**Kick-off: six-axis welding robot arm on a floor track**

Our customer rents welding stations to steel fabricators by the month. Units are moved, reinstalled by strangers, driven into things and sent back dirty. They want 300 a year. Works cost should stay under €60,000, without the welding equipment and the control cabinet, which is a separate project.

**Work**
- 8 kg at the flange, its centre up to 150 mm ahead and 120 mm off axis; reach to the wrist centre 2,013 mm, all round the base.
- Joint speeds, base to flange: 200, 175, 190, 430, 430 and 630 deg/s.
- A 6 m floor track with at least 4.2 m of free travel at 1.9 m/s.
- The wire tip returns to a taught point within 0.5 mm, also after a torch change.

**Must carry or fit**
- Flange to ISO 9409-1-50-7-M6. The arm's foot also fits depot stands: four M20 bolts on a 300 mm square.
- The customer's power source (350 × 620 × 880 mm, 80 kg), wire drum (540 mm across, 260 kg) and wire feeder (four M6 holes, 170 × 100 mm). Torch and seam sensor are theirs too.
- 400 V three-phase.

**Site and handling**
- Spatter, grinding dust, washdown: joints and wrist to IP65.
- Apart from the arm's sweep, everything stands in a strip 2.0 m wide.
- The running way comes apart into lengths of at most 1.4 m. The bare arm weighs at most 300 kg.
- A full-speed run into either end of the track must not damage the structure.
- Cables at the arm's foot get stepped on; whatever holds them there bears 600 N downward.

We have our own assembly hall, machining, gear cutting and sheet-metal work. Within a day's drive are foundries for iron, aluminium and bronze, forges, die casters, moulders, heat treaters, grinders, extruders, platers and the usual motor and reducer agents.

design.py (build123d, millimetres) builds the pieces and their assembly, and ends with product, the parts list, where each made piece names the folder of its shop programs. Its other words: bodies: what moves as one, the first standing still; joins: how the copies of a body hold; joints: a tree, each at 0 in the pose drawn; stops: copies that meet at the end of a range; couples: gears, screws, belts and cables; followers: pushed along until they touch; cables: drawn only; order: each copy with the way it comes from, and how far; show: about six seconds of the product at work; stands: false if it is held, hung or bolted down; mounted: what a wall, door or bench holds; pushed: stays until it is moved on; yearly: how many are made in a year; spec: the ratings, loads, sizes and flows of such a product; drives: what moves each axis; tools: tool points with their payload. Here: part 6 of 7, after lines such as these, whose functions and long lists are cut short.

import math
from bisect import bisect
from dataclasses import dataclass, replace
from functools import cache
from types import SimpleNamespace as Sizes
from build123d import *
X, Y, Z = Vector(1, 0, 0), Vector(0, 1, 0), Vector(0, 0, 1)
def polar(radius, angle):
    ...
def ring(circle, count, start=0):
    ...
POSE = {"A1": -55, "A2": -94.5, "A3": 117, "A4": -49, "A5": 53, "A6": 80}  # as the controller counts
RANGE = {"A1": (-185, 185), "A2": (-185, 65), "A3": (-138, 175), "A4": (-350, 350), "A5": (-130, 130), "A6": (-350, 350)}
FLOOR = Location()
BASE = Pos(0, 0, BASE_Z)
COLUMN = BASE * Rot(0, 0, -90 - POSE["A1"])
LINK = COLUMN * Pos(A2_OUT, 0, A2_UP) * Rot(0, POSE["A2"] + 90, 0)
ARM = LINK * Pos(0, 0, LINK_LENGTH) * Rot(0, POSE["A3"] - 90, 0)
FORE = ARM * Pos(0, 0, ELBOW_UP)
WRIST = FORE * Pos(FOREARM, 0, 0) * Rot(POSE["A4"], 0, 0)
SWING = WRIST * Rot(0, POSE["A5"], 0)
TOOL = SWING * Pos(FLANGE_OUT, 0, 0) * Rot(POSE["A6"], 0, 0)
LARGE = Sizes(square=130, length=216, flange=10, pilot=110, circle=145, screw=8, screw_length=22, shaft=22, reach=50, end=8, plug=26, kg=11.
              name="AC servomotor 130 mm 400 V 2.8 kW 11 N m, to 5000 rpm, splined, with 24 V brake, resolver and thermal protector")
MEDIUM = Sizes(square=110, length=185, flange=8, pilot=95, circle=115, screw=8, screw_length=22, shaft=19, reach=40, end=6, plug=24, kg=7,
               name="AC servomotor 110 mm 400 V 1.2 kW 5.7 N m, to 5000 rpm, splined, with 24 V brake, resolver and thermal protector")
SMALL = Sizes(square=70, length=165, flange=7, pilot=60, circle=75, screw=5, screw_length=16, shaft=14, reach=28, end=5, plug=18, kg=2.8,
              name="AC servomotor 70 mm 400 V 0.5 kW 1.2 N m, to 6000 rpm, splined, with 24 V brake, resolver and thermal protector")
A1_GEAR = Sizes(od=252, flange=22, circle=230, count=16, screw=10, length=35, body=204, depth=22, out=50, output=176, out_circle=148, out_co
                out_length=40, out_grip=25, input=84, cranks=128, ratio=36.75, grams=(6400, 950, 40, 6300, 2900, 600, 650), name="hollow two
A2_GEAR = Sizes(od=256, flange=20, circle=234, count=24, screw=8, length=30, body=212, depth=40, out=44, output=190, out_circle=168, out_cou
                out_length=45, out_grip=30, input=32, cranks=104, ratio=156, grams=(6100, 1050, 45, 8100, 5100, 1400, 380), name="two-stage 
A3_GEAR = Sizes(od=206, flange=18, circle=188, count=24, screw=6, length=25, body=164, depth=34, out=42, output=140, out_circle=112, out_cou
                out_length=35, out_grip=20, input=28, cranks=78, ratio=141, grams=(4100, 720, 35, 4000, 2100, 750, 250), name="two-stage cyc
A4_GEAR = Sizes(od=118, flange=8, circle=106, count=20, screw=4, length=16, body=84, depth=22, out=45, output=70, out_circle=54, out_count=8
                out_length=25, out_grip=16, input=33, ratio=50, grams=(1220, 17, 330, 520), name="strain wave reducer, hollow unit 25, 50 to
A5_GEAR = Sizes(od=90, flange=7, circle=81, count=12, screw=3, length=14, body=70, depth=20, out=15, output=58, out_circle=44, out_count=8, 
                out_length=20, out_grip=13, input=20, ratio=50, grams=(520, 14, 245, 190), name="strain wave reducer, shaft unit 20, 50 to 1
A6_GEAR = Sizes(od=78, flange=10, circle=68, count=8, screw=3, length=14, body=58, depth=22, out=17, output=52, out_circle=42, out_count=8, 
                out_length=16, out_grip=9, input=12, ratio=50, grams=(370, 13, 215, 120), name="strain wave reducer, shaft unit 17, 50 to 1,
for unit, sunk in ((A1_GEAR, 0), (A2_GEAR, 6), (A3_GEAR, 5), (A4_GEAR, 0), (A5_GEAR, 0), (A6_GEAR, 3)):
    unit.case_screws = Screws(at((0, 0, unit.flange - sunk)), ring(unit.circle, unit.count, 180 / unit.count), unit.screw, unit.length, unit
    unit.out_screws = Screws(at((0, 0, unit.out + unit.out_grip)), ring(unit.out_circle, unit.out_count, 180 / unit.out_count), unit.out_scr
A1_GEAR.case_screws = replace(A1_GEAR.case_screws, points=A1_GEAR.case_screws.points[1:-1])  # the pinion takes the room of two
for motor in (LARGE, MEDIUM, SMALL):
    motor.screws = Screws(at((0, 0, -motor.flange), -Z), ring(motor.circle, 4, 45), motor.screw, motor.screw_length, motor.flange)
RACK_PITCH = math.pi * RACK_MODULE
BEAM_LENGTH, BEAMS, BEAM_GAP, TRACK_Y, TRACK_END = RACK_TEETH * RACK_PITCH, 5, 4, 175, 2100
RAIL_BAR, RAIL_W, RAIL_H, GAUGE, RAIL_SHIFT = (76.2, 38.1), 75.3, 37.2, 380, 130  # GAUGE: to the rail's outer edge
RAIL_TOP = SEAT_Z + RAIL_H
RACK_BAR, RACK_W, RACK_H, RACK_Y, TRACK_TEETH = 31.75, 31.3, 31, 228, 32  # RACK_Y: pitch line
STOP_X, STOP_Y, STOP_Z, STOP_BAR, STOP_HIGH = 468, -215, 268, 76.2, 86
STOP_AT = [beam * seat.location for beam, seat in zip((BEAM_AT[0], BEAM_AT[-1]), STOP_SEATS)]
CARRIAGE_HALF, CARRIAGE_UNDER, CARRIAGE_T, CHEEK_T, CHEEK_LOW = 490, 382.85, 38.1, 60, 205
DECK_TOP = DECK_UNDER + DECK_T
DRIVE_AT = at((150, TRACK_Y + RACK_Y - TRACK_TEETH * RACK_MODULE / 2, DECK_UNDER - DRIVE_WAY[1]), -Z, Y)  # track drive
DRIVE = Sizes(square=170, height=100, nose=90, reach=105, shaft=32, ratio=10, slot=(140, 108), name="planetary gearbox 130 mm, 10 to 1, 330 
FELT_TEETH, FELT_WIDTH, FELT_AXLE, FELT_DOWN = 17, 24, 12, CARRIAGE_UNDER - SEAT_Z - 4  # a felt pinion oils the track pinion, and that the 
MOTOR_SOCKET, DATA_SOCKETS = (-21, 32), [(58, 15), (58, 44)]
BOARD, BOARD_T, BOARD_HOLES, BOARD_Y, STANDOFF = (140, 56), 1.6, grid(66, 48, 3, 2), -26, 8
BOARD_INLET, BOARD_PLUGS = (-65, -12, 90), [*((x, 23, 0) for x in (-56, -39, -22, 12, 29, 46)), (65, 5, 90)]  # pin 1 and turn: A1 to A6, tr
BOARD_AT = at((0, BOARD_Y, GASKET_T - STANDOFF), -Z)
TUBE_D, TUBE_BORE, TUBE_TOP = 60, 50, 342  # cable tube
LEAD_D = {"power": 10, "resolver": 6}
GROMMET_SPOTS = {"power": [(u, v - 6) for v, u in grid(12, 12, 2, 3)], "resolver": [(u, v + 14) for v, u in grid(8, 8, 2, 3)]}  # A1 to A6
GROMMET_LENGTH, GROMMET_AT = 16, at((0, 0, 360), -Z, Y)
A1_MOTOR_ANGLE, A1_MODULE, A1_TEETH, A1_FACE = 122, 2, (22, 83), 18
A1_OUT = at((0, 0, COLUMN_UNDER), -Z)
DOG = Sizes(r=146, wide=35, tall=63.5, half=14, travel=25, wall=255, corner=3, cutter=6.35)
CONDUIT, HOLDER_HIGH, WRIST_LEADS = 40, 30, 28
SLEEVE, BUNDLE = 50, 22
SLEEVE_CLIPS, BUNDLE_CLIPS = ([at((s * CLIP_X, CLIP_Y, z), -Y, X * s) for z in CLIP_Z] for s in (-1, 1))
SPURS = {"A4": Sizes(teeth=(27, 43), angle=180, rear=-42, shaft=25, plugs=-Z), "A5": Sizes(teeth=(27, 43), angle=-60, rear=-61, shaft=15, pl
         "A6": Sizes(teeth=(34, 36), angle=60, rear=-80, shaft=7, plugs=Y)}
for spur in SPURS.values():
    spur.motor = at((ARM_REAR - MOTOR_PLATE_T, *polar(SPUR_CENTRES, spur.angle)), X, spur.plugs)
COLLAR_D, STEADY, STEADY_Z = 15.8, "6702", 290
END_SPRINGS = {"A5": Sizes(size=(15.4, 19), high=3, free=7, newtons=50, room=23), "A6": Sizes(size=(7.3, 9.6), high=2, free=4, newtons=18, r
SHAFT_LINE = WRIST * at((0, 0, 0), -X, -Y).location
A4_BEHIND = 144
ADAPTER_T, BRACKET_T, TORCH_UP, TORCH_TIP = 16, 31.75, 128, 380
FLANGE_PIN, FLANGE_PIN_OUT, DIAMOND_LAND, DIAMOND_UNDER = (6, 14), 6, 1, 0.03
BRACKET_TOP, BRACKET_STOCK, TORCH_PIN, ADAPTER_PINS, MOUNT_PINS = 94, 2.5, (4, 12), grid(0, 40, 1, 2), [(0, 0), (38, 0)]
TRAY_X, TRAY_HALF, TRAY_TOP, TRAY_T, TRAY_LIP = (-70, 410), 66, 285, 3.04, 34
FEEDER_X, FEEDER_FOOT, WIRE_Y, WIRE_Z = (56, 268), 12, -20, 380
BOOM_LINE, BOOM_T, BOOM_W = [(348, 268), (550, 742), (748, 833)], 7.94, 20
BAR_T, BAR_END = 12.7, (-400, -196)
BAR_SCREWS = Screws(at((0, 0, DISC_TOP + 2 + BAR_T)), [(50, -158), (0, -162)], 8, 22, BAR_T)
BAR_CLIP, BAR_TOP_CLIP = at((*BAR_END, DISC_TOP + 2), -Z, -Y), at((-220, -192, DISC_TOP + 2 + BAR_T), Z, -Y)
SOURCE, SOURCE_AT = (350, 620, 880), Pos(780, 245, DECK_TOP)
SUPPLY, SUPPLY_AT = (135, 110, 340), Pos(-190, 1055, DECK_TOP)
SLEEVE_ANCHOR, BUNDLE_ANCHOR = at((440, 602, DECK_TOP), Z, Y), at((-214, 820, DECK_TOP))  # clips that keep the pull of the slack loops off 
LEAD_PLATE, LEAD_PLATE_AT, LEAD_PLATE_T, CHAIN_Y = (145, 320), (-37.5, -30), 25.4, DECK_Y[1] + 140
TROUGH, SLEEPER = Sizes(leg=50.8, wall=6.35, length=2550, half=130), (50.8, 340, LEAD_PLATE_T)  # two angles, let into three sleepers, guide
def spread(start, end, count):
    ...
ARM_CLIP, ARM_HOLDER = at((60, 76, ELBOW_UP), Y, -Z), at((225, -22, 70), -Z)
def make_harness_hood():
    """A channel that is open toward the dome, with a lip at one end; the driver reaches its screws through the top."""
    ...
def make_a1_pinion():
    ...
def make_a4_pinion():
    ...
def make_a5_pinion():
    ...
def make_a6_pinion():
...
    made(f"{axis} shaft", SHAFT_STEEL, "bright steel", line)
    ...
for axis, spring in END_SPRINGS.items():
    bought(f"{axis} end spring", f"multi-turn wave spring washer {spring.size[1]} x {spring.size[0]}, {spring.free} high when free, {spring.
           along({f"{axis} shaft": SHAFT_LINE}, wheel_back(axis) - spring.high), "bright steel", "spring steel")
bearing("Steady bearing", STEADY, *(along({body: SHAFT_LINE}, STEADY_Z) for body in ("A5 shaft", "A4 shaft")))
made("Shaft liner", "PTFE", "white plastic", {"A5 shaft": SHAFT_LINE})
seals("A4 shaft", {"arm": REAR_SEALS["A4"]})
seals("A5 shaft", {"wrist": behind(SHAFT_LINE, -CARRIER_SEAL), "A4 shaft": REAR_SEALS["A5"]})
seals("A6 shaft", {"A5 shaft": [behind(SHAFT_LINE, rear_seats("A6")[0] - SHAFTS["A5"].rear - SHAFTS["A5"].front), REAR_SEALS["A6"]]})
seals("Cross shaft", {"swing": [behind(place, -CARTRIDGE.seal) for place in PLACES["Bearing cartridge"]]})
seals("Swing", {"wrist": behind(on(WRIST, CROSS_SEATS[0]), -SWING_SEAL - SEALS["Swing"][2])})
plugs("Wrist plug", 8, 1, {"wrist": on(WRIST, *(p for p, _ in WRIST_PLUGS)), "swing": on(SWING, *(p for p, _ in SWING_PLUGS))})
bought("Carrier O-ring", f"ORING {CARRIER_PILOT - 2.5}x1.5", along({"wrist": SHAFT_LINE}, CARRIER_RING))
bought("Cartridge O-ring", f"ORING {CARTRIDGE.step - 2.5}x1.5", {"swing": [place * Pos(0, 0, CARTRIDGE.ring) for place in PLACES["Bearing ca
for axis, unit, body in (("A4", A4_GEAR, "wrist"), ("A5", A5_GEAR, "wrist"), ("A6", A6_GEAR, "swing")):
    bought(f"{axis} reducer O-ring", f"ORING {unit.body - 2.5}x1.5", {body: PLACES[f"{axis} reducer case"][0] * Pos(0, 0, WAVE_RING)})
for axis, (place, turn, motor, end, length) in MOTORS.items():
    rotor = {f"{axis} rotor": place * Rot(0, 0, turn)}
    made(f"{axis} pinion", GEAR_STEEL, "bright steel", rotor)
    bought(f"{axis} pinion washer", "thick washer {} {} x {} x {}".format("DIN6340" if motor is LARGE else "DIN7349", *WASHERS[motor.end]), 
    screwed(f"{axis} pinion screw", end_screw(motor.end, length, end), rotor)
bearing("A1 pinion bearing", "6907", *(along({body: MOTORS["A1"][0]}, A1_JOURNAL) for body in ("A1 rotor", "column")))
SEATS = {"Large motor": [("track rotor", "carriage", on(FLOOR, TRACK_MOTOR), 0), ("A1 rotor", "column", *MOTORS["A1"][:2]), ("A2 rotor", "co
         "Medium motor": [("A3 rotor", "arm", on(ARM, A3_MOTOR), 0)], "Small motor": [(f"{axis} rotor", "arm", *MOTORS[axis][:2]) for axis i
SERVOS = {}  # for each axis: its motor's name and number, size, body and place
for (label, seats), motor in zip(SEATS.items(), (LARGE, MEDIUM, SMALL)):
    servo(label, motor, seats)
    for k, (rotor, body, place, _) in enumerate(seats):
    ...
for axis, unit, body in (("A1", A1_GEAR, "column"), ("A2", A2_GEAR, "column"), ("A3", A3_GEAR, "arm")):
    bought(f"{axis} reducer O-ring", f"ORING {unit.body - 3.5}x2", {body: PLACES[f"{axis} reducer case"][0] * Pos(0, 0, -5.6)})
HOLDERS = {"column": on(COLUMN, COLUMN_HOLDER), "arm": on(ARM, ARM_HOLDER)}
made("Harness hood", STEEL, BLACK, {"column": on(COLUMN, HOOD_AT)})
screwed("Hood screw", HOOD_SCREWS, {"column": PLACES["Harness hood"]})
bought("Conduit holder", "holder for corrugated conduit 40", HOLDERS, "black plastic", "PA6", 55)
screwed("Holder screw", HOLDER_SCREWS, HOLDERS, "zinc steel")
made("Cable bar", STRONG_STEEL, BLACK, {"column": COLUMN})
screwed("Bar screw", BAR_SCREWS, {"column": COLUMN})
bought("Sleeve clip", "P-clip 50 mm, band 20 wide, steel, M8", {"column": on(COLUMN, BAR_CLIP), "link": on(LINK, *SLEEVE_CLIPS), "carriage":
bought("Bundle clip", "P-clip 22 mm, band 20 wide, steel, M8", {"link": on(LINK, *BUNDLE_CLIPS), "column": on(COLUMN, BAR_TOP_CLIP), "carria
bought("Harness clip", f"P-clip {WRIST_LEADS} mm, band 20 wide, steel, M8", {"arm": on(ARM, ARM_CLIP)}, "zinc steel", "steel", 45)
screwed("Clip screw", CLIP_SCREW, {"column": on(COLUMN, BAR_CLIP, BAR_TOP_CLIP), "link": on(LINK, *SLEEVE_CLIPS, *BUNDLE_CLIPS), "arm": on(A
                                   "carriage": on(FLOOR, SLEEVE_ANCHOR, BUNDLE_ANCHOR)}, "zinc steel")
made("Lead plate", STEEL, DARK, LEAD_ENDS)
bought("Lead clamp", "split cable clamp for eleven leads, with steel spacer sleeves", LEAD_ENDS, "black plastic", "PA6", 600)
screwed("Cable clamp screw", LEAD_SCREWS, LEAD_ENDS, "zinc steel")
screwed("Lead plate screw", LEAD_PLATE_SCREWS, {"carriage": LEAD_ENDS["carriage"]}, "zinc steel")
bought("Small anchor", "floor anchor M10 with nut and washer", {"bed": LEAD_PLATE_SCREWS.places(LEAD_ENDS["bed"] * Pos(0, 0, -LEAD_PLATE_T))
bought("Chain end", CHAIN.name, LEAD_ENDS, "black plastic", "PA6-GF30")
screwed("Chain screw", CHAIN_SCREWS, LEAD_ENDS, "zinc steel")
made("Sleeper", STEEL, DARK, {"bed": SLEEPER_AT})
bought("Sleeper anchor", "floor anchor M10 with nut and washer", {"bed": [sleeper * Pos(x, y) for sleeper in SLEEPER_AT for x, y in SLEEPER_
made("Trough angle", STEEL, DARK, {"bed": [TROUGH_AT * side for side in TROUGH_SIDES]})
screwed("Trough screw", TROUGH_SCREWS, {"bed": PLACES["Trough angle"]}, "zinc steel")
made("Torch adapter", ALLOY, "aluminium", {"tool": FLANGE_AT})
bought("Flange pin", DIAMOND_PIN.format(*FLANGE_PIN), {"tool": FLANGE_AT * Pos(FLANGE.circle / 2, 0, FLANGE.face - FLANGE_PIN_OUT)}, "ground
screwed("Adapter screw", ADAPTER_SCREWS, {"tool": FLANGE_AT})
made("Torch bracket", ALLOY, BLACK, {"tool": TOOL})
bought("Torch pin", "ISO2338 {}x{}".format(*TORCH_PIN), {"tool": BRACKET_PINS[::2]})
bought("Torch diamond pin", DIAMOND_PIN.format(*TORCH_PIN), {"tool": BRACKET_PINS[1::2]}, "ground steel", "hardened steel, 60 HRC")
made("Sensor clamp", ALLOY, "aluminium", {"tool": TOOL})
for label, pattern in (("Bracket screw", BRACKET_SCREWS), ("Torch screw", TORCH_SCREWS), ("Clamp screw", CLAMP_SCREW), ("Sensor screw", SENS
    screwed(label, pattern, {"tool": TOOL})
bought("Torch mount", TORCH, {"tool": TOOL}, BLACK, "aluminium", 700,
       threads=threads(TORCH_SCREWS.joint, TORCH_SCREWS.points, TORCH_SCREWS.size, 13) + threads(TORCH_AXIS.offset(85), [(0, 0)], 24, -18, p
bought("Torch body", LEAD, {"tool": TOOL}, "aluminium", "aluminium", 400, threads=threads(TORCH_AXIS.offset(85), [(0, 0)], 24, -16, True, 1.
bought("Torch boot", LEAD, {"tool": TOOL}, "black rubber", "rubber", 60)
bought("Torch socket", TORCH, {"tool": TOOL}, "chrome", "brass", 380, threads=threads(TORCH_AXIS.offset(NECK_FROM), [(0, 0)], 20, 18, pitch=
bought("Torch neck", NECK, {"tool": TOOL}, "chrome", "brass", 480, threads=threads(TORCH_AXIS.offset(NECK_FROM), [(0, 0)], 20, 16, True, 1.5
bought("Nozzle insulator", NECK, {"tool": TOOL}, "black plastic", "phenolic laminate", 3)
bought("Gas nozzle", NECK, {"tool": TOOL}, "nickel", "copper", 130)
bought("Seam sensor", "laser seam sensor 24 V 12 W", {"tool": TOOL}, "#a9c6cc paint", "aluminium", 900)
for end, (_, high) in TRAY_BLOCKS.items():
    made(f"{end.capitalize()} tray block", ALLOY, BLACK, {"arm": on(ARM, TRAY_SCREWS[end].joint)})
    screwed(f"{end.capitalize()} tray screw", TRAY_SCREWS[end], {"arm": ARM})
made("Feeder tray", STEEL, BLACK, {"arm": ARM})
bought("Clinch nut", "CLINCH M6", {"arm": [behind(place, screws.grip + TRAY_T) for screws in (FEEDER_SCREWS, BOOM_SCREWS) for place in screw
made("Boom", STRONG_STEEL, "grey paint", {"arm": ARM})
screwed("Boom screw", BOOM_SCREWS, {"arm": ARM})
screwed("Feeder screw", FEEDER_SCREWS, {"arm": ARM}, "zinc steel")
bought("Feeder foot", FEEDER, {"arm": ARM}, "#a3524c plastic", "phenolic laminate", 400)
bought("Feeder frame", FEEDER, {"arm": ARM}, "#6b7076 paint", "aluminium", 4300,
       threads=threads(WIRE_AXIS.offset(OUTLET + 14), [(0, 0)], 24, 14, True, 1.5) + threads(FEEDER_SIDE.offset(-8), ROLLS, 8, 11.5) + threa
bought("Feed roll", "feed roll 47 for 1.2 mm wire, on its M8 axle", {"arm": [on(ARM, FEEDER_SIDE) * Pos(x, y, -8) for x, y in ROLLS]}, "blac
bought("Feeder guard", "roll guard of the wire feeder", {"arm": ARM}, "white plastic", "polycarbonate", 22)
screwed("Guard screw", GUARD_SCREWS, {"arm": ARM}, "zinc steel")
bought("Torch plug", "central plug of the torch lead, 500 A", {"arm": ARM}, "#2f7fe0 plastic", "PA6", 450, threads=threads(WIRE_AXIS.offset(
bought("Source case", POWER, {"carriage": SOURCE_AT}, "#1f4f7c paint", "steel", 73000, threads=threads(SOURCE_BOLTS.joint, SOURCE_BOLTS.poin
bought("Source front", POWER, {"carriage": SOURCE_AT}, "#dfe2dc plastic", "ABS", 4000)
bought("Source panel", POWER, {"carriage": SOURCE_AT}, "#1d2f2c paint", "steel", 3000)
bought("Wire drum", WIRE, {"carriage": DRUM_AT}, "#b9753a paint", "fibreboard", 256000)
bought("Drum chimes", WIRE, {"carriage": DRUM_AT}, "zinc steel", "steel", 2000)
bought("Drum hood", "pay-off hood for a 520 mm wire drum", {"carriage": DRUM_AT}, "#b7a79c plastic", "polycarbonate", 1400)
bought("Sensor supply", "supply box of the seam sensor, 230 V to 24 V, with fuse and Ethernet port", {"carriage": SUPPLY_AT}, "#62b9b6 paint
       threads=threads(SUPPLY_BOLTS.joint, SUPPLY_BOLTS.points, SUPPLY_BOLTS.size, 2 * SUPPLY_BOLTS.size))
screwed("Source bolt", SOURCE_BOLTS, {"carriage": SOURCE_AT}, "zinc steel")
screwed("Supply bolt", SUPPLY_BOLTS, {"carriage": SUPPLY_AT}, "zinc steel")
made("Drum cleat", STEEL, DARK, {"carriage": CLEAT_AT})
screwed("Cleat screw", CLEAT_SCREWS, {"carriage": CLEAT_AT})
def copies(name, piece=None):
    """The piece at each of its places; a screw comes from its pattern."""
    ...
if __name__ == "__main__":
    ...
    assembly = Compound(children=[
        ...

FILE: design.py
        *copies("A6 reducer O-ring", make_o_ring(A6_GEAR.body - 2.5, 1.5)),  # A6 reducer O-ring
        *copies("A4 input key", make_key(25)),  # A4 input key
        *copies("Large mitre key", make_key(15)),  # Large mitre key
        *copies("Large mitre circlip", make_circlip(15)),  # Large mitre circlip
        *copies("Small mitre key", make_key(7)),  # Small mitre key
        *copies("Small mitre circlip", make_circlip(7)),  # Small mitre circlip
        *copies("Pulley key", make_key(7)),  # Pulley key
        *copies("Pulley circlip", make_circlip(7)),  # Pulley circlip
        *copies("Cross bearing inner ring", make_bearing_ring("687", False)),  # Cross bearing inner ring
        *copies("Cross bearing outer ring", make_bearing_ring("687", True)),  # Cross bearing outer ring
        *copies("Carrier bearing inner ring", make_bearing_ring("6802", False)),  # Carrier bearing inner ring
        *copies("Carrier bearing outer ring", make_bearing_ring("6802", True)),  # Carrier bearing outer ring
        *copies("Nose bearing inner ring", make_bearing_ring("677", False, 1)),  # Nose bearing inner ring
        *copies("Nose bearing outer ring", make_bearing_ring("677", True, 1, flanged=True)),  # Nose bearing outer ring
        *copies("Nose bearing balls", make_ball_cage(8.58, 1, 12)),  # Nose bearing balls
        *copies("Swing bearing inner ring", make_bearing_ring("6806", False)),  # Swing bearing inner ring
        *copies("Swing bearing outer ring", make_bearing_ring("6806", True)),  # Swing bearing outer ring
        *copies("A4 shaft", make_a4_shaft()),  # A4 shaft
        *copies("A4 wheel", make_a4_wheel()),  # A4 wheel
        *copies("A4 wheel key", make_key(25)),  # A4 wheel key
        *copies("A4 wheel circlip", make_circlip(25)),  # A4 wheel circlip
        *copies("A4 rear bearing inner ring", make_bearing_ring("6805", False)),  # A4 rear bearing inner ring
        *copies("A4 rear bearing outer ring", make_bearing_ring("6805", True)),  # A4 rear bearing outer ring
        *copies("A5 shaft", make_a5_shaft()),  # A5 shaft
        *copies("A5 wheel", make_a5_wheel()),  # A5 wheel
        *copies("A5 wheel key", make_key(15)),  # A5 wheel key
        *copies("A5 wheel circlip", make_circlip(15)),  # A5 wheel circlip
        *copies("A5 rear bearing inner ring", make_bearing_ring("6702", False)),  # A5 rear bearing inner ring
        *copies("A5 rear bearing outer ring", make_bearing_ring("6702", True, flanged=True)),  # A5 rear bearing outer ring
        *copies("A6 shaft", make_a6_shaft()),  # A6 shaft
        *copies("A6 wheel", make_a6_wheel()),  # A6 wheel
        *copies("A6 wheel key", make_key(7)),  # A6 wheel key
        *copies("A6 wheel circlip", make_circlip(7)),  # A6 wheel circlip
        *copies("A6 rear bearing inner ring", make_bearing_ring("677", False)),  # A6 rear bearing inner ring
        *copies("A6 rear bearing outer ring", make_bearing_ring("677", True, flanged=True)),  # A6 rear bearing outer ring
        *copies("A5 end spring", make_end_spring("A5")),  # A5 end spring
        *copies("A6 end spring", make_end_spring("A6")),  # A6 end spring
        *copies("Steady bearing inner ring", make_bearing_ring(STEADY, False)),  # Steady bearing inner ring
        *copies("Steady bearing outer ring", make_bearing_ring(STEADY, True)),  # Steady bearing outer ring
        *copies("Shaft liner", make_shaft_liner()),  # Shaft liner
        *copies("A1 pinion", make_a1_pinion()),  # A1 pinion
        *copies("A1 pinion washer", make_washer(LARGE.end)),  # A1 pinion washer
        *copies("A1 pinion screw"),  # A1 pinion screw
        *copies("A1 pinion bearing inner ring", make_bearing_ring("6907", False)),  # A1 pinion bearing inner ring
        *copies("A1 pinion bearing outer ring", make_bearing_ring("6907", True)),  # A1 pinion bearing outer ring
        *copies("A4 pinion", make_a4_pinion()),  # A4 pinion
        *copies("A4 pinion washer", make_washer(SMALL.end)),  # A4 pinion washer
        *copies("A4 pinion screw"),  # A4 pinion screw
        *copies("A5 pinion", make_a5_pinion()),  # A5 pinion
        *copies("A5 pinion washer", make_washer(SMALL.end)),  # A5 pinion washer
        *copies("A5 pinion screw"),  # A5 pinion screw
        *copies("A6 pinion", make_a6_pinion()),  # A6 pinion
        *copies("A6 pinion washer", make_washer(SMALL.end)),  # A6 pinion washer
        *copies("A6 pinion screw"),  # A6 pinion screw
        *copies("Large motor case", make_motor_case(LARGE)),  # Large motor case
        *copies("Large motor stator", make_motor_stator(LARGE)),  # Large motor stator
        *copies("Large motor brake", make_motor_brake(LARGE)),  # Large motor brake
        *copies("Large motor resolver", make_motor_resolver(LARGE)),  # Large motor resolver
        *copies("Large motor rotor", make_motor_rotor(LARGE)),  # Large motor rotor
        *copies("Large motor rear balls", make_motor_balls(LARGE)),  # Large motor rear balls
        *copies("Large motor front balls", make_motor_balls(LARGE)),  # Large motor front balls
        *copies("Medium motor case", make_motor_case(MEDIUM)),  # Medium motor case
        *copies("Medium motor stator", make_motor_stator(MEDIUM)),  # Medium motor stator
        *copies("Medium motor brake", make_motor_brake(MEDIUM)),  # Medium motor brake
        *copies("Medium motor resolver", make_motor_resolver(MEDIUM)),  # Medium motor resolver
        *copies("Medium motor rotor", make_motor_rotor(MEDIUM)),  # Medium motor rotor
        *copies("Medium motor rear balls", make_motor_balls(MEDIUM)),  # Medium motor rear balls
        *copies("Medium motor front balls", make_motor_balls(MEDIUM)),  # Medium motor front balls
        *copies("Small motor case", make_motor_case(SMALL)),  # Small motor case
        *copies("Small motor stator", make_motor_stator(SMALL)),  # Small motor stator
        *copies("Small motor brake", make_motor_brake(SMALL)),  # Small motor brake
        *copies("Small motor resolver", make_motor_resolver(SMALL)),  # Small motor resolver
        *copies("Small motor rotor", make_motor_rotor(SMALL)),  # Small motor rotor
        *copies("Small motor rear balls", make_motor_balls(SMALL)),  # Small motor rear balls
        *copies("Small motor front balls", make_motor_balls(SMALL)),  # Small motor front balls
        *copies("Track motor screw"),  # Track motor screw
        *copies("Track motor O-ring", make_o_ring(LARGE.pilot - 2.5, 1.5)),  # Track motor O-ring
        *copies("A1 motor screw"),  # A1 motor screw
        *copies("A1 motor O-ring", make_o_ring(LARGE.pilot - 2.5, 1.5)),  # A1 motor O-ring
        *copies("A2 motor screw"),  # A2 motor screw
        *copies("A2 motor O-ring", make_o_ring(LARGE.pilot - 2.5, 1.5)),  # A2 motor O-ring
        *copies("A3 motor screw"),  # A3 motor screw
        *copies("A3 motor O-ring", make_o_ring(MEDIUM.pilot - 2.5, 1.5)),  # A3 motor O-ring
        *copies("A4 motor screw"),  # A4 motor screw
        *copies("A4 motor O-ring", make_o_ring(SMALL.pilot - 2.5, 1.5)),  # A4 motor O-ring
        *copies("A5 motor screw"),  # A5 motor screw
        *copies("A5 motor O-ring", make_o_ring(SMALL.pilot - 2.5, 1.5)),  # A5 motor O-ring
        *copies("A6 motor screw"),  # A6 motor screw
        *copies("A6 motor O-ring", make_o_ring(SMALL.pilot - 2.5, 1.5)),  # A6 motor O-ring
        *copies("Harness hood", make_harness_hood()),  # Harness hood
        *copies("Conduit holder", make_conduit_holder()),  # Conduit holder
        *copies("Cable bar", make_cable_bar()),  # Cable bar
        *copies("Sleeve clip", make_cable_clip(SLEEVE)),  # Sleeve clip
        *copies("Bundle clip", make_cable_clip(BUNDLE)),  # Bundle clip
        *copies("Harness clip", make_cable_clip(WRIST_LEADS)),  # Harness clip
        *copies("Hood screw"),  # Hood screw
        *copies("Holder screw"),  # Holder screw
        *copies("Bar screw"),  # Bar screw
        *copies("Clip screw"),  # Clip screw
        *copies("Lead plate", make_lead_plate()),  # Lead plate
        *copies("Lead clamp", make_lead_clamp()),  # Lead clamp
        *copies("Small anchor", make_floor_anchor(10, LEAD_PLATE_T)),  # Small anchor
        *copies("Cable clamp screw"),  # Cable clamp screw
        *copies("Lead plate screw"),  # Lead plate screw
        *copies("Chain end", make_chain_end()),  # Chain end
        *copies("Chain screw"),  # Chain screw
        *copies("Sleeper", make_sleeper()),  # Sleeper
        *copies("Sleeper anchor", make_floor_anchor(10, SLEEPER[2])),  # Sleeper anchor
        *copies("Trough angle", make_trough_angle()),  # Trough angle
        *copies("Trough screw"),  # Trough screw
        *copies("Torch adapter", make_torch_adapter()),  # Torch adapter
        *copies("Torch bracket", make_torch_bracket()),  # Torch bracket
        *copies("Sensor clamp", make_sensor_clamp()),  # Sensor clamp
        *copies("Flange pin", make_diamond_pin(*FLANGE_PIN, FLANGE_PIN_OUT)),  # Flange pin
        *copies("Torch pin", make_dowel(*TORCH_PIN)),  # Torch pin
        *copies("Torch diamond pin", make_diamond_pin(*TORCH_PIN, TORCH_PIN[1] / 2)),  # Torch diamond pin
        *copies("Adapter screw"),  # Adapter screw
        *copies("Bracket screw"),  # Bracket screw
        *copies("Torch screw"),  # Torch screw
        *copies("Clamp screw"),  # Clamp screw
        *copies("Sensor screw"),  # Sensor screw
        *copies("Torch mount", make_torch_mount()),  # Torch mount
        *copies("Torch body", make_torch_body()),  # Torch body
        *copies("Torch boot", make_torch_boot()),  # Torch boot
        *copies("Torch socket", make_torch_socket()),  # Torch socket
        *copies("Torch neck", make_torch_neck()),  # Torch neck
        *copies("Nozzle insulator", make_nozzle_insulator()),  # Nozzle insulator
        *copies("Gas nozzle", make_gas_nozzle()),  # Gas nozzle
        *copies("Seam sensor", make_seam_sensor()),  # Seam sensor
        *copies("Rear tray block", make_rear_tray_block()),  # Rear tray block
        *copies("Front tray block", make_front_tray_block()),  # Front tray block
        *copies("Feeder tray", make_feeder_tray()),  # Feeder tray
        *copies("Clinch nut", make_clinch_nut()),  # Clinch nut
        *copies("Boom", make_boom()),  # Boom
        *copies("Rear tray screw"),  # Rear tray screw
        *copies("Front tray screw"),  # Front tray screw
        *copies("Boom screw"),  # Boom screw
        *copies("Feeder screw"),  # Feeder screw
        *copies("Guard screw"),  # Guard screw
        *copies("Feeder foot", make_feeder_foot()),  # Feeder foot
        *copies("Feeder frame", make_feeder_frame()),  # Feeder frame
        *copies("Feed roll", make_feed_roll()),  # Feed roll
        *copies("Feeder guard", make_feeder_guard()),  # Feeder guard
        *copies("Torch plug", make_torch_plug()),  # Torch plug
        *copies("Source case", make_source_case()),  # Source case
        *copies("Source front", make_source_front()),  # Source front
        *copies("Source panel", make_source_panel()),  # Source panel
        *copies("Wire drum", make_wire_drum()),  # Wire drum
        *copies("Drum chimes", make_drum_chimes()),  # Drum chimes
        *copies("Drum hood", make_drum_hood()),  # Drum hood
        *copies("Sensor supply", make_sensor_supply()),  # Sensor supply
        *copies("Drum cleat", make_drum_cleat()),  # Drum cleat
        *copies("Source bolt"),  # Source bolt
        *copies("Supply bolt"),  # Supply bolt
        *copies("Cleat screw"),  # Cleat screw
    ])


# ================================================================ joints and gearing
def spot(frame, x=0, y=0, z=0):
    return [round(v, 4) for v in (frame * Pos(x, y, z)).position]


def way(frame, direction=Z):
    return [round(v, 7) for v in (frame * Pos(direction)).position - frame.position]


def hinge(name, carrier, frame, axis=Z, moves=None):
    limits = {"range": [limit - POSE[name] for limit in RANGE[name]]} if name in RANGE else {}
    return {"name": name, "type": "hinge", "on": carrier, "moves": moves or name, "at": spot(frame), "axis": way(frame, axis), **limits}


def summed(name, carrier, frame):
    chain = [carrier, *SHARES.get(name, ()), name]
    return [hinge(body, before, frame) for before, body in zip(chain, chain[1:])]


def geared(follower, driver, ratio, *between, **more):
    return {"follows": follower, "drive": driver, "ratio": ratio, "between": list(between), **more}


def reduced(follower, axis, ratio, driven="output"):
    return geared(follower, axis, ratio, f"{axis} reducer input-1", f"{axis} reducer {driven}-1", unit=True)


TRAVEL = [spot(STOP_AT[k], x=-STOP_BAR / 2)[0] + side * CARRIAGE_HALF for k, side in ((1, 1), (0, -1))]

JOINTS = [{"name": "track", "type": "slide", "on": "bed", "moves": "carriage", "at": [0, TRACK_Y, RAIL_TOP], "axis": [1, 0, 0], "range": TRAVEL},
          hinge("A1", "carriage", on(COLUMN, A1_OUT), moves="column"), hinge("A2", "column", LINK, Y, "link"), hinge("A3", "link", ARM, Y, "arm"),
          hinge("A4", "arm", WRIST * Pos(-A4_BEHIND, 0, 0), X, "wrist"), hinge("A5", "wrist", SWING, Y, "swing"), hinge("A6", "swing", TOOL, X, "tool"),
          {**hinge("dog", "carriage", PLACES["Stop dog"][0]), "range": [-DOG.travel, DOG.travel]},
          *(hinge(body, "carriage", place) for body, (_, place) in ROLLERS.items()),
          hinge("idler", "swing", IDLER_AT),
          hinge("track pinion", "carriage", GEARBOX), hinge("felt pinion", "carriage", FELT_AT), hinge("A1 wheel", "column", on(COLUMN, A1_OUT)),
          *(joint for seats in SEATS.values() for rotor, body, place, _ in seats for joint in summed(rotor, body, place)),
          hinge("A4 shaft", "arm", SHAFT_LINE), hinge("A5 shaft", "wrist", SHAFT_LINE), *summed("A6 shaft", "wrist", SHAFT_LINE), hinge("A5 input", "wrist", A5_LINE),
          *(hinge(body, "swing", line) for body, line in CROSS.items()), hinge("A6 input", "swing", A6_LINE)]

SPUR_RATIO = {axis: spur.teeth[1] / spur.teeth[0] for axis, spur in SPURS.items()}
UNDER = lambda x: int((TRACK_END + RAIL_SHIFT - x) // BEAM_LENGTH)  # which length of rail and rack lies at x
COUPLES = [geared("track pinion", "track", -360 / (TRACK_TEETH * RACK_PITCH), "Track pinion-1", f"Rack-{UNDER(DRIVE_AT.origin.X) + 1}"),
           geared("track rotor", "track pinion", DRIVE.ratio, "Gearbox input-1", "Gearbox output-1", unit=True),
           geared("felt pinion", "track pinion", TRACK_TEETH / FELT_TEETH, "Felt pinion-1", "Track pinion-1"),
           *({"follows": body, "drive": "track", "between": [roller, f"Rail-{2 * UNDER(place.position.X) + 1 + (place.position.Y > TRACK_Y)}"], "friction": True} for body, (roller, place) in ROLLERS.items()),
           reduced("A1 wheel", "A1", -A1_GEAR.ratio), geared("A1 rotor", "A1 wheel", -A1_TEETH[1] / A1_TEETH[0], "A1 pinion-1", "A1 wheel-1"),
           reduced("A2 rotor", "A2", -A2_GEAR.ratio), reduced("A3 rotor", "A3", A3_GEAR.ratio),
           reduced("A4 shaft", "A4", -A4_GEAR.ratio - 1, "case"),
           reduced("A5 input", "A5", A5_GEAR.ratio), geared("A5 shaft", "A5 input", -1, "Large mitre gear-1", "Large mitre gear-2"),
           reduced("A6 input", "A6", -A6_GEAR.ratio), geared("second cross shaft", "A6 input", -1, "Small mitre gear-3", "Small mitre gear-4"),
           {"follows": "first cross shaft", "drive": "second cross shaft", "between": ["Pulley-1", "Pulley-2"], "belt": "Belt-1"},
           {"follows": "idler", "drive": "second cross shaft", "between": ["Idler wheel-1", "Pulley-2"], "belt": "Belt-1"},
           geared("A6 shaft", "first cross shaft", -1, "Small mitre gear-1", "Small mitre gear-2"), geared("A6 shaft with A5", "A5", -1, "Small mitre gear-1", "Small mitre gear-2"),
           *(geared(f"{axis} rotor", f"{axis} shaft", ratio, f"{axis} pinion-1", f"{axis} wheel-1") for axis, ratio in SPUR_RATIO.items()),
           *(geared(f"{axis} rotor with A4", "A4", -SPUR_RATIO[axis], f"{axis} pinion-1", f"{axis} wheel-1") for axis in ("A5", "A6")),
           geared("A6 rotor with A5", "A6 shaft with A5", SPUR_RATIO["A6"], "A6 pinion-1", "A6 wheel-1")]

# Rated, peak and speed at the joint. Rated is the lesser of the reducer's rating and the motor's torque through the gearing, at an efficiency of
# 0.9 on the track, 0.8 in a cycloidal reducer and 0.6 in the wrist. The A6 motor turns with A5 as well as with A4
RATINGS = {"Track": (2060, 6000, 1900), "A1": (980, 1800, 200), "A2": (1370, 2500, 175), "A3": (600, 1000, 190), "A4": (39, 98, 430), "A5": (33, 73, 430), "A6": (16, 34, 630)}
DRIVES = [{"joint": axis.replace("Track", "track"), "by": [f"{SERVOS[axis].name} {part}-{SERVOS[axis].number}" for part in ("stator", "rotor")], "rated": rated, "peak": peak, "speed": speed,
           "brake": True, **{"A5": {"with": "A4"}, "A6": {"with": "A4"}}.get(axis, {})} for axis, (rated, peak, speed) in RATINGS.items()]


# ================================================================ order of assembly
def every(name, *numbers):
    """Copies of a piece, or of each part of a bought unit."""
    return [f"{part}-{k}" for part in UNITS.get(name, [name]) for k in numbers or range(1, len(PLACES[part]) + 1)]


def put(what, frame=FLOOR, direction=Z, travel=60):
    what = what if isinstance(what, list) else [what] if what[0] == "@" else every(what)
    return {"put": what, "from": way(frame, direction), "travel": travel}


def fit(name, *numbers, direction=Z, travel=None):
    """Steps that bring copies in along their own axes; those that come the same way share a step."""
    first, ways = UNITS.get(name, [name])[0], {}
    for k in numbers or range(1, len(PLACES[first]) + 1):
        ways.setdefault(tuple(round(v, 3) for v in way(PLACES[first][k - 1], direction)), []).append(k)
    return [put(every(name, *ks), PLACES[first][ks[0] - 1], direction, travel or (SCREWS[name].length + 10 if name in SCREWS else 40)) for ks in ways.values()]


def built(name, steps, frame=FLOOR, direction=Z, travel=200, path=None):
    """A group that is built on the bench and then put in."""
    steps = [{"put": steps[0]["put"]}, *steps[1:]] if "put" in steps[0] else steps
    return [{"group": name, "steps": steps}, {"put": [f"@{name}"], "path": path} if path else put(f"@{name}", frame, direction, travel)]


def hubbed(label, hub, k, side, spring=()):
    """Key, hub and circlip, put on over the shaft's end on that side."""
    return [*fit(f"{label} key", k, travel=4), *fit(hub, k, direction=Z * side), *spring, *fit(f"{label} circlip", k, direction=Z * side)]


def motorised(axis):
    servo = SERVOS[axis]
    pinion = [step for part in ("pinion", "pinion washer", "pinion screw") for step in fit(f"{axis} {part}", travel=120)] if axis in MOTORS else []
    if axis == "A1":
        pinion[:1] = built("A1 pinion", [put("A1 pinion"), *fit("A1 pinion bearing", direction=-Z, travel=100)], servo.place, travel=120)
    return [*built(f"{axis} motor", [put(every(servo.name, servo.number)), *fit(f"{axis} motor O-ring", travel=60), *pinion], servo.place, -Z, 160), *fit(f"{axis} motor screw")]


def sealed(axis, *more):
    return [*built(f"{axis} reducer", [put(f"{axis} reducer"), *fit(f"{axis} reducer O-ring", direction=-Z, travel=150), *more], PLACES[f"{axis} reducer case"][0]), *fit(f"{axis} case screw")]


def cartridge(k):
    return [*built(f"cartridge {k}", [put(every("Bearing cartridge", k)), *fit("Cartridge O-ring", k, direction=-Z), *fit("Cross shaft seal", k),
                                      *fit("Cross bearing", 2 * k - 1, direction=-Z), *fit("Cross shaft", k, travel=70), *fit("Cross bearing", 2 * k),
                                      *hubbed("Small mitre", "Small mitre gear", k + 1, -1), *fit("Pulley key", k, travel=4)], SWING, Y, 80), *fit("Cartridge screw", *range(4 * k - 3, 4 * k + 1))]


def cheek(k, outward):
    """A cheek with its rollers and wipers; the side rollers come in through its windows."""
    pair = (2 * k - 1, 2 * k)
    return built(f"cheek {k}", [put(every("Carriage cheek", k)), {"put": every("Set roller", *(n + 4 for n in pair)), "path": [[0, 0, -42], [0, outward * 70, 0]]},
                                *(step for roller in ("Cam roller", "Set roller", "Eccentric roller") for step in fit(roller, *pair, travel=45)),
                                *fit("Roller nut", *(n + 4 * kind for kind in range(len(ROLLER_AT)) for n in pair), travel=70),
                                *fit("Wiper", *pair, direction=Y), *fit("Wiper screw", *range(4 * k - 3, 4 * k + 1))], direction=-Z)


UNITS.update({"Cam roller": ["Roller stud", "Roller"], "Set roller": ["Guide roller stud", "Guide roller"], "Eccentric roller": ["Under roller stud", "Under roller"],
              "Wiper": ["Wiper case", "Wiper felt"], "Shock absorber": ["Bumper", "Bumper rod"], "Lubricator": ["Oiler", "Felt pinion"], "Idler": ["Idler hub", "Idler wheel"],
              "Gearbox": ["Gearbox case", "Gearbox output", "Gearbox input"], "Torch": ["Torch mount", "Torch socket"],
              "Lead": ["Torch body", "Torch boot"], "Neck": ["Torch neck", "Nozzle insulator", "Gas nozzle"], "Feeder": ["Feeder foot", "Feeder frame"], "Source": ["Source case", "Source front", "Source panel"],
              "Drum": ["Wire drum", "Drum chimes"], "Stop buffer": ["Buffer plate", "Buffer"]})
TRACK_ORDER = [
    {"put": every("Foot plate") + every("Lead plate", 1) + every("Sleeper")}, put("Jack nut"), *fit("Jack screw"), put("Floor anchor"), put("Small anchor"), put("Sleeper anchor"),
    put("Trough angle"), *fit("Trough screw"), put("Bed beam"), *fit("Beam bolt"), put("Rail"), *fit("Rail screw"), put("Rack"), *fit("Rack screw"), put("Rack cover"), *fit("Rack cover screw"),
    *built("carriage", [put("Carriage plate"), put("Bumper bracket", direction=-Z), *fit("Shock absorber", travel=340), *fit("Bumper nut", 1, 2, travel=170),
                        *fit("Bumper nut", 3, 4, direction=-Z, travel=140), *cheek(1, -1), *cheek(2, 1), *fit("Cheek screw")], direction=X, travel=2800),
    put("End stop"), *fit("Stop screw"),
    *built("track drive", [put("Gearbox"), *fit("Track pinion"), *fit("Track pinion washer"), *fit("Track pinion bolt")], path=[[0, DRIVE.slot[1] - DRIVE.slot[0], 0], [0, 0, 200]]),
    *fit("Mesh cam"), *fit("Cam screw"), *fit("Gearbox screw"), put("Lubricator", direction=X, travel=320), *fit("Oiler screw"),
    *built("deck", [put("Deck plate"), put("Deck bar", direction=-Z)]), *fit("Deck screw"),
    *built("riser", [put("Riser foot"), put("Riser front"), put("Riser side", travel=140), put("Riser top")]), put("Riser washer", travel=10), *fit("Riser bolt"), put("Base pin")]

ARM_ORDER = [
    *built("turntable", [put("Column"), put("Tube seal", direction=-Z, travel=90), put("Stop pin", direction=-Z),
                         *sealed("A1", *fit("Tube O-ring"), put("A1 wheel"), *fit("A1 wheel screw")),
                         *built("base", [put("Base"), *built("dog", [put("Stop dog"), put("Dog buffer", direction=-Z)], travel=70), put("Drain O-ring"), put("Rim seal"), *fit("Drain plug")], direction=-Z), *fit("A1 output screw"),
                         put("Cable tube", direction=-Z, travel=360), *fit("Tube screw"), put(every("Tube grommet", 1), travel=30)]),
    *({"put": every(name, k, k + 1), "path": [[0, 0, 60], [0, side * 300, 0]]} for name in ("Base washer", "Base bolt") for k, side in ((1, -1), (3, 1))), *fit("Connector gasket"),
    *built("connector plate", [put("Connector plate"), *fit("Motor socket"), *fit("Data socket"), *fit("Resolver socket"), *fit("Socket screw"), *fit("Data screw"),
                               *fit("Standoff"), *fit("Resolver board"), *fit("Board screw"), *fit("Yoke post"),
                               *built("yoke", [put("Harness yoke"), *fit("Tube grommet", 2, direction=-Z)], YOKE, travel=30), *fit("Yoke screw")], CONNECTORS),
    *fit("Plate screw"), *fit("Earth terminal", travel=10), *fit("Earth screw"), *motorised("Track"), *sealed("A2"), *motorised("A2"), *motorised("A1"),
    *built("link arm", [put("Link arm"), *(step for part in ("Stop buffer", "Elbow stop post", "Elbow buffer", "Elbow buffer screw") for step in fit(part))], LINK, -Y),
    *fit("A2 output screw"),
    *built("elbow", [put("Elbow housing"), *sealed("A3"), *motorised("A3")], ARM, Y), *fit("A3 output screw")]
WRIST_ORDER = [
    *built("forearm", [put("A4 reducer"), *fit("A4 reducer O-ring", direction=-Z), put("Forearm tube", SHAFT_LINE, travel=80), *fit("A4 output screw"),
                       *built("outer shaft", [put("A4 shaft"), *fit("A4 input key", travel=4)], SHAFT_LINE, travel=260)], FORE, X, 600), *fit("Seam screw"),
    *fit("A4 shaft seal", travel=80), *fit("A4 rear bearing", direction=-Z, travel=80),
    *built("wrist", [
        put("Wrist body"),
        *built("inner shafts", [put("Bevel carrier"), *fit("Carrier O-ring", direction=-Z, travel=80), *fit("A5 shaft seal", 1), *fit("Carrier bearing", 1, direction=-Z), *fit("Carrier bearing", 2),
                                *built("middle shaft", [put("A5 shaft"), *fit("Steady bearing", travel=640), *fit("Shaft liner", travel=900)], SHAFT_LINE, travel=110),
                                *hubbed("Large mitre", "Large mitre gear", 1, -1), *fit("A6 shaft seal", 1), *fit("Nose bearing", direction=-Z),
                                *fit("A6 shaft", travel=930), *fit("A6 shaft seal", 2), *fit("A6 rear bearing", direction=-Z), *hubbed("Small mitre", "Small mitre gear", 1, -1)], SHAFT_LINE),
        *fit("Carrier screw"), *sealed("A5", *hubbed("Large mitre", "Large mitre gear", 2, -1)), *fit("Swing seal", direction=-Z), *fit("Swing bearing"),
        put("Swing frame", SWING, X, 130), *fit("A5 pilot"), *cartridge(1), *fit("A5 output screw"), *fit("A5 cap"), *fit("Cap screw"), *cartridge(2),
        *sealed("A6", *hubbed("Small mitre", "Small mitre gear", 4, -1)), *fit("Tool flange"), *fit("A6 output screw"), put("Idler slide", SWING, Y, 40), *fit("Slide screw"),
        *built("belt drive", [put(every("Pulley") + every("Idler")), {"put": every("Belt"), "in_place": "wound"}], SWING, Y, 40),  # the endless belt is slipped over them
        *fit("Pulley circlip"), *fit("Idler screw"), put("Cover gasket", SWING, Y), put("Belt cover", SWING, Y), *fit("Cover screw"),
        *fit("Wrist plug", travel=15)], FORE, X, 860),
    *({"put": [screw], "path": [[30 * v for v in way(place, move)] for move in (Z, Vector(*point).normalized())]}
      for screw, place, point in zip(every("A4 case screw"), PLACES["A4 case screw"], A4_GEAR.case_screws.points)),
    *fit("A5 shaft seal", 2, travel=60), *fit("A5 rear bearing", direction=-Z, travel=60),
    *(step for axis in SPURS for step in hubbed(f"{axis} wheel", f"{axis} wheel", 1, 1, fit(f"{axis} end spring") if axis in END_SPRINGS else ())),
    *fit("Motor plate pin"), put("Motor plate", FORE, -X), *fit("Motor plate screw"), *motorised("A4"), *motorised("A5"), *motorised("A6"),
    *(step for k in range(len(PLACES["Oil plug"])) for step in fit("Oil plug", k + 1, travel=15))]
EQUIPMENT_ORDER = [
    *fit("Conduit holder"), *fit("Holder screw"), *fit("Harness hood", direction=-X), *fit("Hood screw", travel=100), put("Cable bar", travel=10), *fit("Bar screw"),
    *fit("Sleeve clip"), *fit("Bundle clip"), *fit("Harness clip"), *fit("Clip screw"), *fit("Pad bolt"),
    *fit("Rear tray block"), *fit("Front tray block"), *built("tray", [put("Feeder tray"), *fit("Clinch nut", travel=10)], ARM),
    *fit("Rear tray screw"), *fit("Front tray screw"), put("Boom", ARM, Y), *fit("Boom screw"),
    *fit("Feeder"), *fit("Feeder screw"), *fit("Feed roll"), put("Feeder guard", ARM, -Y), *fit("Guard screw"), put("Torch plug", ARM, X),
    *built("adapter", [put("Torch adapter"), *fit("Flange pin", direction=-Z)], FLANGE_AT, travel=40), *fit("Adapter screw"),
    *built("bracket", [put("Torch bracket"), *fit("Torch pin", direction=-Z, travel=20), *fit("Torch diamond pin", direction=-Z, travel=20)], TOOL, X, 60),
    *fit("Bracket screw"), *fit("Torch"), *fit("Torch screw"), put("Lead", TOOL, -X, 40),
    *built("neck", [put("Neck"), put("Sensor clamp", TOOL, -X), *fit("Clamp screw"), put("Seam sensor", TOOL), *fit("Sensor screw")], TOOL, X, 30),
    put("Source"), *fit("Source bolt"), put("Sensor supply"), *fit("Supply bolt"), put("Drum"), *fit("Drum cleat", direction=-X), *fit("Cleat screw"), put("Drum hood"),
    put(every("Lead plate", 2)), *fit("Lead plate screw"), put("Chain end"), *fit("Chain screw"), put("Lead clamp"), *fit("Cable clamp screw")]

PRESSED = [("Stop pin-1", "Column-1"), ("Tube seal-1", "Column-1"), ("Rim seal-1", "Base-1"), *zip(every("Tube grommet"), ("Column-1", "Harness yoke-1")), ("Flange pin-1", "Torch adapter-1"),
           *((pin, "Riser top-1") for pin in every("Base pin")), *((pin, "Torch bracket-1") for pin in every("Torch pin") + every("Torch diamond pin")),
           *((pin, "Elbow housing-1") for pin in every("Motor plate pin")), *((nut, "Feeder tray-1") for nut in every("Clinch nut"))]
for part, seats in (("Cross bearing inner ring", every("Cross shaft", 1, 1, 2, 2)), ("Carrier bearing inner ring", ["A5 shaft-1"] * 2), ("A1 pinion bearing inner ring", ["A1 pinion-1"]),
                    ("Steady bearing inner ring", ["A5 shaft-1"]), ("Nose bearing outer ring", ["A5 shaft-1"]), ("Swing bearing outer ring", ["Wrist body-1"]), ("A4 rear bearing outer ring", ["Elbow housing-1"]),
                    ("A5 rear bearing outer ring", ["A4 shaft-1"]), ("A6 rear bearing outer ring", ["A5 shaft-1"]), ("A4 shaft seal", ["Elbow housing-1"]),
                    ("A5 shaft seal", ["Bevel carrier-1", "A4 shaft-1"]), ("A6 shaft seal", ["A5 shaft-1"] * 2), ("Cross shaft seal", every("Bearing cartridge")), ("Swing seal", ["Wrist body-1"])):
    PRESSED += zip(every(part), seats)
BONDED = [("Elbow buffer-1", "Elbow stop post-1"), *zip(every("Buffer"), every("Buffer plate"))]  # the A2 buffers come bonded to their plates
WELDED = [*((bracket, "Carriage plate-1") for bracket in every("Bumper bracket")), *((bar, "Deck plate-1") for bar in every("Deck bar")), *((wall, plate) for wall in every("Riser front") + every("Riser side") for plate in ("Riser foot-1", "Riser top-1"))]


# ================================================================ cables
FRAMES = {"bed": FLOOR, "carriage": FLOOR, "column": COLUMN, "link": LINK, "arm": ARM, "tool": TOOL}


def via(body, *points, frame=None):
    return [(body, ((frame or FRAMES[body]) * Pos(point)).position) for point in points]


def headings(points):
    """At each point a cable heads between its neighbours."""
    legs = [b - a for (_, a), (_, b) in zip(points, points[1:])]
    ways = [(a / a.length ** 2 + b / b.length ** 2, a.Z * b.Z > 1e-3) for a, b in zip(legs[:1] + legs, legs + legs[-1:])]
    return [Vector(h.X, h.Y, h.Z * climbs).normalized() for h, climbs in ways]


def cable(d, finish, *runs):
    points = [point for run in runs for point in run]
    return {"d": d, "finish": finish, "through": [[body, [round(v, 1) for v in p], [round(v, 3) for v in h]] for (body, p), h in zip(points, headings(points))]}


def sections(points, first, last=None):
    """Frames across a bundle that runs through these points; their X starts as first, and is twisted evenly to end as last."""
    across, frames = Vector(first), []
    for (body, point), heading in zip(points, headings(points)):
        across = (across - heading * across.dot(heading)).normalized()
        frames.append((body, Plane(point, across, heading).location))
    twist = across.get_signed_angle(Vector(last), heading) if last else 0
    return [(body, frame * Rot(0, 0, turn)) for (body, frame), turn in zip(frames, spread(0, twist, len(frames)))]


def strand(frames, start, end=None):
    """One lead of a bundle, which moves evenly from one spot of its section to another."""
    return [point for (body, frame), t in zip(frames, spread(0, 1, len(frames))) for point in via(body, Vector(start) * (1 - t) + Vector(end or start) * t, frame=frame)]


def guarded(lead, *guards):
    """A lead with its plugs and bend guards: for each the diameter, the finish, and the first and last point of the lead that it covers."""
    return [lead, *({"d": d, "finish": finish, "through": lead["through"][first:last + 1]} for d, finish, first, last in guards)]


def tied(leads, near, d=2.5, along=0, more=()):
    """A tie that is drawn tight round these leads, at their points near that one, and round more rods, each a point and a diameter."""
    (body, near), = near
    passes = [(*map(Vector, min(lead["through"], key=lambda p: math.dist(near, p[1]))[1:]), lead["d"]) for lead in leads]
    plane = Plane(passes[0][0], z_dir=passes[0][1]).offset(along)
    rods = [(p - h * (plane.to_local_coords(p).Z / h.dot(plane.z_dir)), wide) for p, h, wide in (*passes, *((p, plane.z_dir, wide) for p, wide in more))]
    turn = [(body, max((p + out * (wide + d) for p, wide in rods), key=out.dot)) for out in (plane.x_dir * x + plane.y_dir * y for x, y in ring(1, 12))]
    return cable(d, "black plastic", turn, turn[:1])


def on_deck(*points):
    return via("carriage", *((x, y, DECK_TOP + z) for x, y, z in points))


def plugged(axis, side):
    servo = SERVOS[axis]
    return via(servo.body, plug_mouth(servo.motor, side) + Z * 16, plug_mouth(servo.motor, side), frame=servo.place)


def clipped(body, seats, d, shift=(0, 0), sense=1):
    x, _, z = clip_eye(d)
    return [point for seat in seats for point in via(body, *((x + shift[0], sense * y, z + shift[1]) for y in (-16, 16)), frame=on(FRAMES[body], seat))]


def board_plug(x, y, turn):
    u, v = polar(5, turn)
    return via("carriage", *((x + u, y + v, BOARD_T + z) for z in (5, 16)), frame=on(CONNECTORS, BOARD_AT))


def source_socket(k):
    return via("carriage", (*SOURCE_SOCKETS[k], 0), (*SOURCE_SOCKETS[k], 30), frame=on(SOURCE_AT, SOURCE_FRONT))


RUBBER, BLUE, GREEN = "black rubber", "#1f78e0 plastic", "#6cc24a plastic"
# The harness: its coil in the base, its way over the dome and under the hood, the slit conduit through the link arm, and the wrist motors' leads behind the elbow
IN_YOKE = via("carriage", *((0, 0, z) for z in (-4, GROMMET_LENGTH, GROMMET_LENGTH + 8)), frame=YOKE)
IN_BASE = via("carriage", (-62, 54, 60), *((*polar(130, 192 + 49 * k), z) for k, z in enumerate((32, 28, 36, 62))), (104, 56, 102), (10, 96, 136), (-84, 76, 138), (-133, 0, 122),
              (-117, -62, 104), (-60, -80, 104), (-13, -34, 140), (0, 0, 200), (0, 0, 214), frame=BASE)
IN_DOME = via("column", (0, 0, TUBE_TOP - 2), GROMMET_AT.origin)
COIL = sections(IN_YOKE, X) + sections(IN_YOKE[-1:] + IN_BASE + IN_DOME[:1], X, way(COLUMN, -Y))[1:]
OVER_DOME = IN_DOME[1:] + via("column", (-14, 0, 395), (-48, -3, 409), (-83, -9, 395), (-112, -14, 370), (-149, -29, 349), (-164, -66, 337), (-149, -103, 334))
IN_CONDUIT = (via("column", (0, 14, HOLDER_HIGH), (0, -14, HOLDER_HIGH), frame=HOLDERS["column"]) + via("column", (20, -153, 345), (120, -182, 402))
              + via("link", (-5, -180, -10), (0, -154, 110), (0, -161, 340), (0, -162, 780), (8, -162, 890))
              + via("arm", (34, -182, -8), (62, -190, 54), (128, -182, 90), (196, -150, 88), (224, -88, 54)) + via("arm", (0, 14, HOLDER_HIGH), (0, -14, HOLDER_HIGH), frame=HOLDERS["arm"]))
BEHIND_ELBOW = via("arm", (208, 44, 56), (152, 84, 102)) + clipped("arm", [ARM_CLIP], WRIST_LEADS)
UP_THE_ARM = sections(IN_DOME[:1] + OVER_DOME + IN_CONDUIT + BEHIND_ELBOW, way(COLUMN, -Y))[1:]
CONDUIT_SPOTS = {"power": [(-5.3, -9.5), (-5.3, 1), (5.3, -9.5), (5.3, 1)], "resolver": [(-9, 8.5), (-3.2, 12), (9, 8.5), (3.2, 12)]}  # A3 to A6
CLIP_SPOTS = {"power": [(-5.2, 0.5), (0, -8.5), (5.2, 0.5)], "resolver": [(-6.2, 8.8), (6.2, 8.8), (0, 10.5)]}  # A4 to A6
TAILS = {"A1": {"power": [(-24, 12, 402), (-92, -6, 448)], "resolver": [(-6, 6, 412), (-90, -16, 462)]},
         "A2": {"power": [(10, 32, 398), (36, 74, 408), (110, 118, 420)], "resolver": [(24, 22, 390), (42, 72, 396), (96, 126, 408)]},
         "A3": {"power": [(150, 66, 4)], "resolver": [(158, 70, 22)]},
         "A4": {"power": [(-60, 96, 62), (-118, 50, 44), (-112, -36, 72)], "resolver": [(-58, 106, 56), (-128, 54, 42), (-128, -20, 68)]}}

def motor_lead(k, kind):
    """From the crimp contacts in the motor socket, or from its plug on the board, to the motor of that axis."""
    axis, spot, dome, elbow = f"A{k + 1}", GROMMET_SPOTS[kind][k], len(OVER_DOME), -len(BEHIND_ELBOW)
    contacts = via("carriage", *((MOTOR_SOCKET[0] + 2 * spot[0], MOTOR_SOCKET[1] - 6 - spot[1], z) for z in (-6, -14)), frame=CONNECTORS)
    runs = [contacts if kind == "power" else board_plug(*BOARD_PLUGS[k]), strand(COIL, spot)]
    if k < 2:
        runs += [strand(UP_THE_ARM, spot)[:1]]
    else:
        inside = CONDUIT_SPOTS[kind][k - 2]
        runs += [strand(UP_THE_ARM[:dome // 2 + 1], spot, inside), strand(UP_THE_ARM[dome // 2 + 1:elbow], inside)]
        runs += [strand(UP_THE_ARM[elbow:], CLIP_SPOTS[kind][k - 3])] if axis in SPURS else []
    return cable(LEAD_D[kind], RUBBER, *runs, via(SERVOS[axis].body, *TAILS.get(axis, {}).get(kind, ())), plugged(axis, -1 if kind == "power" else 1))


HARNESS = [cable(CONDUIT - 1, RUBBER, IN_CONDUIT), *(motor_lead(k, kind) for k in range(len(RANGE)) for kind in LEAD_D),
           *(cable(4, RUBBER, board_plug(*plug), via("carriage", (plug[0] * 0.7, 24, 34), frame=on(CONNECTORS, BOARD_AT)), via("carriage", (*socket, -26), (*socket, -10), frame=CONNECTORS))
             for plug, socket in zip((BOARD_INLET, BOARD_PLUGS[-1]), DATA_SOCKETS))]

UP_THE_LINK = lambda x, y: [(x + 18, y, 330), (x + 16, y, 500), (x + 26, y, 690)]
HANGER = Vector(BOOM_LINE[-1][0] + 8, TRAY_HALF + BOOM_T / 2, BOOM_LINE[-1][1] - 17), Vector(828, 60, 644)
WIRE_INLET = [(-104, WIRE_Y, WIRE_Z - 8), (-60, WIRE_Y, WIRE_Z + 2), (FEEDER_X[0] - 50, WIRE_Y, WIRE_Z)]
# Between their clips on the deck and on the cable bar, the sleeve is 1.9 m long and the sensor's leads 1.7 m; at the far end of A1 they need 1.6 and 1.45.
# Their slack lies behind the base in two bights, on top of the fixed leads
SLEEVE_BIGHT = [(318, 688, 46), (274, 815, 56), (232, 940, 62), (122, 988, 66), (12, 940, 70), (-32, 815, 70), (-35, 620, 66), (-135, 450, 62), (-330, 320, 170), (-450, 210, 360)]
BUNDLE_BIGHT = [(-150, 748, 56), (-25, 738, 104), (168, 738, 62), (216, 688, 54), (168, 638, 58), (-35, 622, 102), (-170, 490, 128), (-300, 300, 230), (-335, 150, 380)]
WELD_SLEEVE = cable(SLEEVE - 1, "#2b2e2d fabric", on_deck((520, 640, 28)), clipped("carriage", [SLEEVE_ANCHOR], SLEEVE), on_deck(*SLEEVE_BIGHT), clipped("column", [BAR_CLIP], SLEEVE, sense=-1),
                    via("column", (-230, -228, 268), (-60, -232, 272), (70, -240, 280)), via("link", (-18, -240, -160), (-28, -240, -30)), clipped("link", SLEEVE_CLIPS[:1], SLEEVE, sense=-1),
                    via("link", (-66, -238, 352), (-64, -238, 580)), clipped("link", SLEEVE_CLIPS[1:], SLEEVE, sense=-1), via("link", (-50, -236, 940), (-40, -228, 1050)))
SENSOR_LEADS = [
    cable(7, finish, via("carriage", (28 * side, -71, 120), (28 * side, -110, 110), frame=SUPPLY_AT), clipped("carriage", [BUNDLE_ANCHOR], BUNDLE, (x, y), sense=-1),
          strand(sections(on_deck(*BUNDLE_BIGHT), X), (x, y)),
          via("column", (-285 + x, -175 + x, 322 + y)), clipped("column", [BAR_TOP_CLIP], BUNDLE, (-x, y)), via("column", (-110, -214 + x, 326 + y)),
          via("link", (-180, -236 + y, -158 + x), (-67, -212 + y, -82 + x), (12 + x, -222 + y, 10)),
          clipped("link", BUNDLE_CLIPS[:1], BUNDLE, (x, -y)), via("link", *UP_THE_LINK(43 - x, -225 + y)), clipped("link", BUNDLE_CLIPS[1:], BUNDLE, (x, -y)),
          via("link", (12 + x, -236 + y, 925), (-4 + x, -238 + y, 1030)), via("arm", (-50, -180 + y, 190 + x), (60, -110 + y, 234 + x), (400, -84 + y, 240 + x), (560, -46 + y, 345 + x), (660, -20 + y, 440 + x),
                                                                            (735, 10 + y, 555 + x), (830, 40 + y, 622 + x), (928 + x, 26 + y, 598), (955 + x, -10 + y, 500), (915 + x, -70 + y, 385)),
          via("tool", (-40, -30 + y, 180 + x), (40, -8 + y, 228 + x), (88, y, 304 + x)), via("tool", (0, 17 * side, 66), (0, 17 * side, 50), frame=on(TOOL, SENSOR_PLUGS)))
    for finish, side, x, y in ((GREEN, -1, -4, -3), (RUBBER, 0, 4, -3), (GREEN, 1, 0, 4))]
TORCH_LEAD = cable(24, RUBBER, via("arm", (PLUG_END, WIRE_Y, WIRE_Z), (560, WIRE_Y, WIRE_Z + 2), (650, 0, 444), (732, 36, 574), (830, 58, 634), (944, 46, 610), (962, 10, 510), (922, -40, 400)),
                   via("tool", (-110, 0, TORCH_UP), (-70, 0, TORCH_UP)))
BAR_EDGES = [(point, BAR_T + 4) for _, point in via("column", *((-110, y, BAR_SCREWS.seat.origin.Z - BAR_T / 2) for y in (-199, -179)))]
WELDING = [
    WELD_SLEEVE, *SENSOR_LEADS, TORCH_LEAD,
    *(cable(d, finish, via("link", (-40 + x, -228 + y, 1040), (-36 + x, -222 + y, 1085)), via("arm", (-100, -165 + y, z - 75), (-40, -105 + y, z - 8), (50, -84 + y, z), *end))
      for d, finish, x, y, z, end in ((20, RUBBER, 10, 0, 264, [(200, -86, 264), (275, -78, 295), (294, -38, 366)]), (14, BLUE, -10, -6, 306, [(76, -60, 312), (80, -38, 312)]),
                                      (10, "#c0283c plastic", -6, 10, 288, [(150, -70, 290), (232, -66, 304), (244, -38, 312)]))),
    *(cable(d, RUBBER, via("link", (-40 + x, -218, 1040), (-36 + x, -208, 1085)), via("arm", (-105 + x, -140, 215), (-75 + x, -60, 300), (-20, 30 + x, 306), *end))
      for d, x, end in ((9, -8, [(70, 34, 310), (100, 0, 316)]), (11, 6, [(70, 84, 310), (145, 92, 318), (162, 90, 345)]))),  # gas, and the feeder's 42 V and control cores
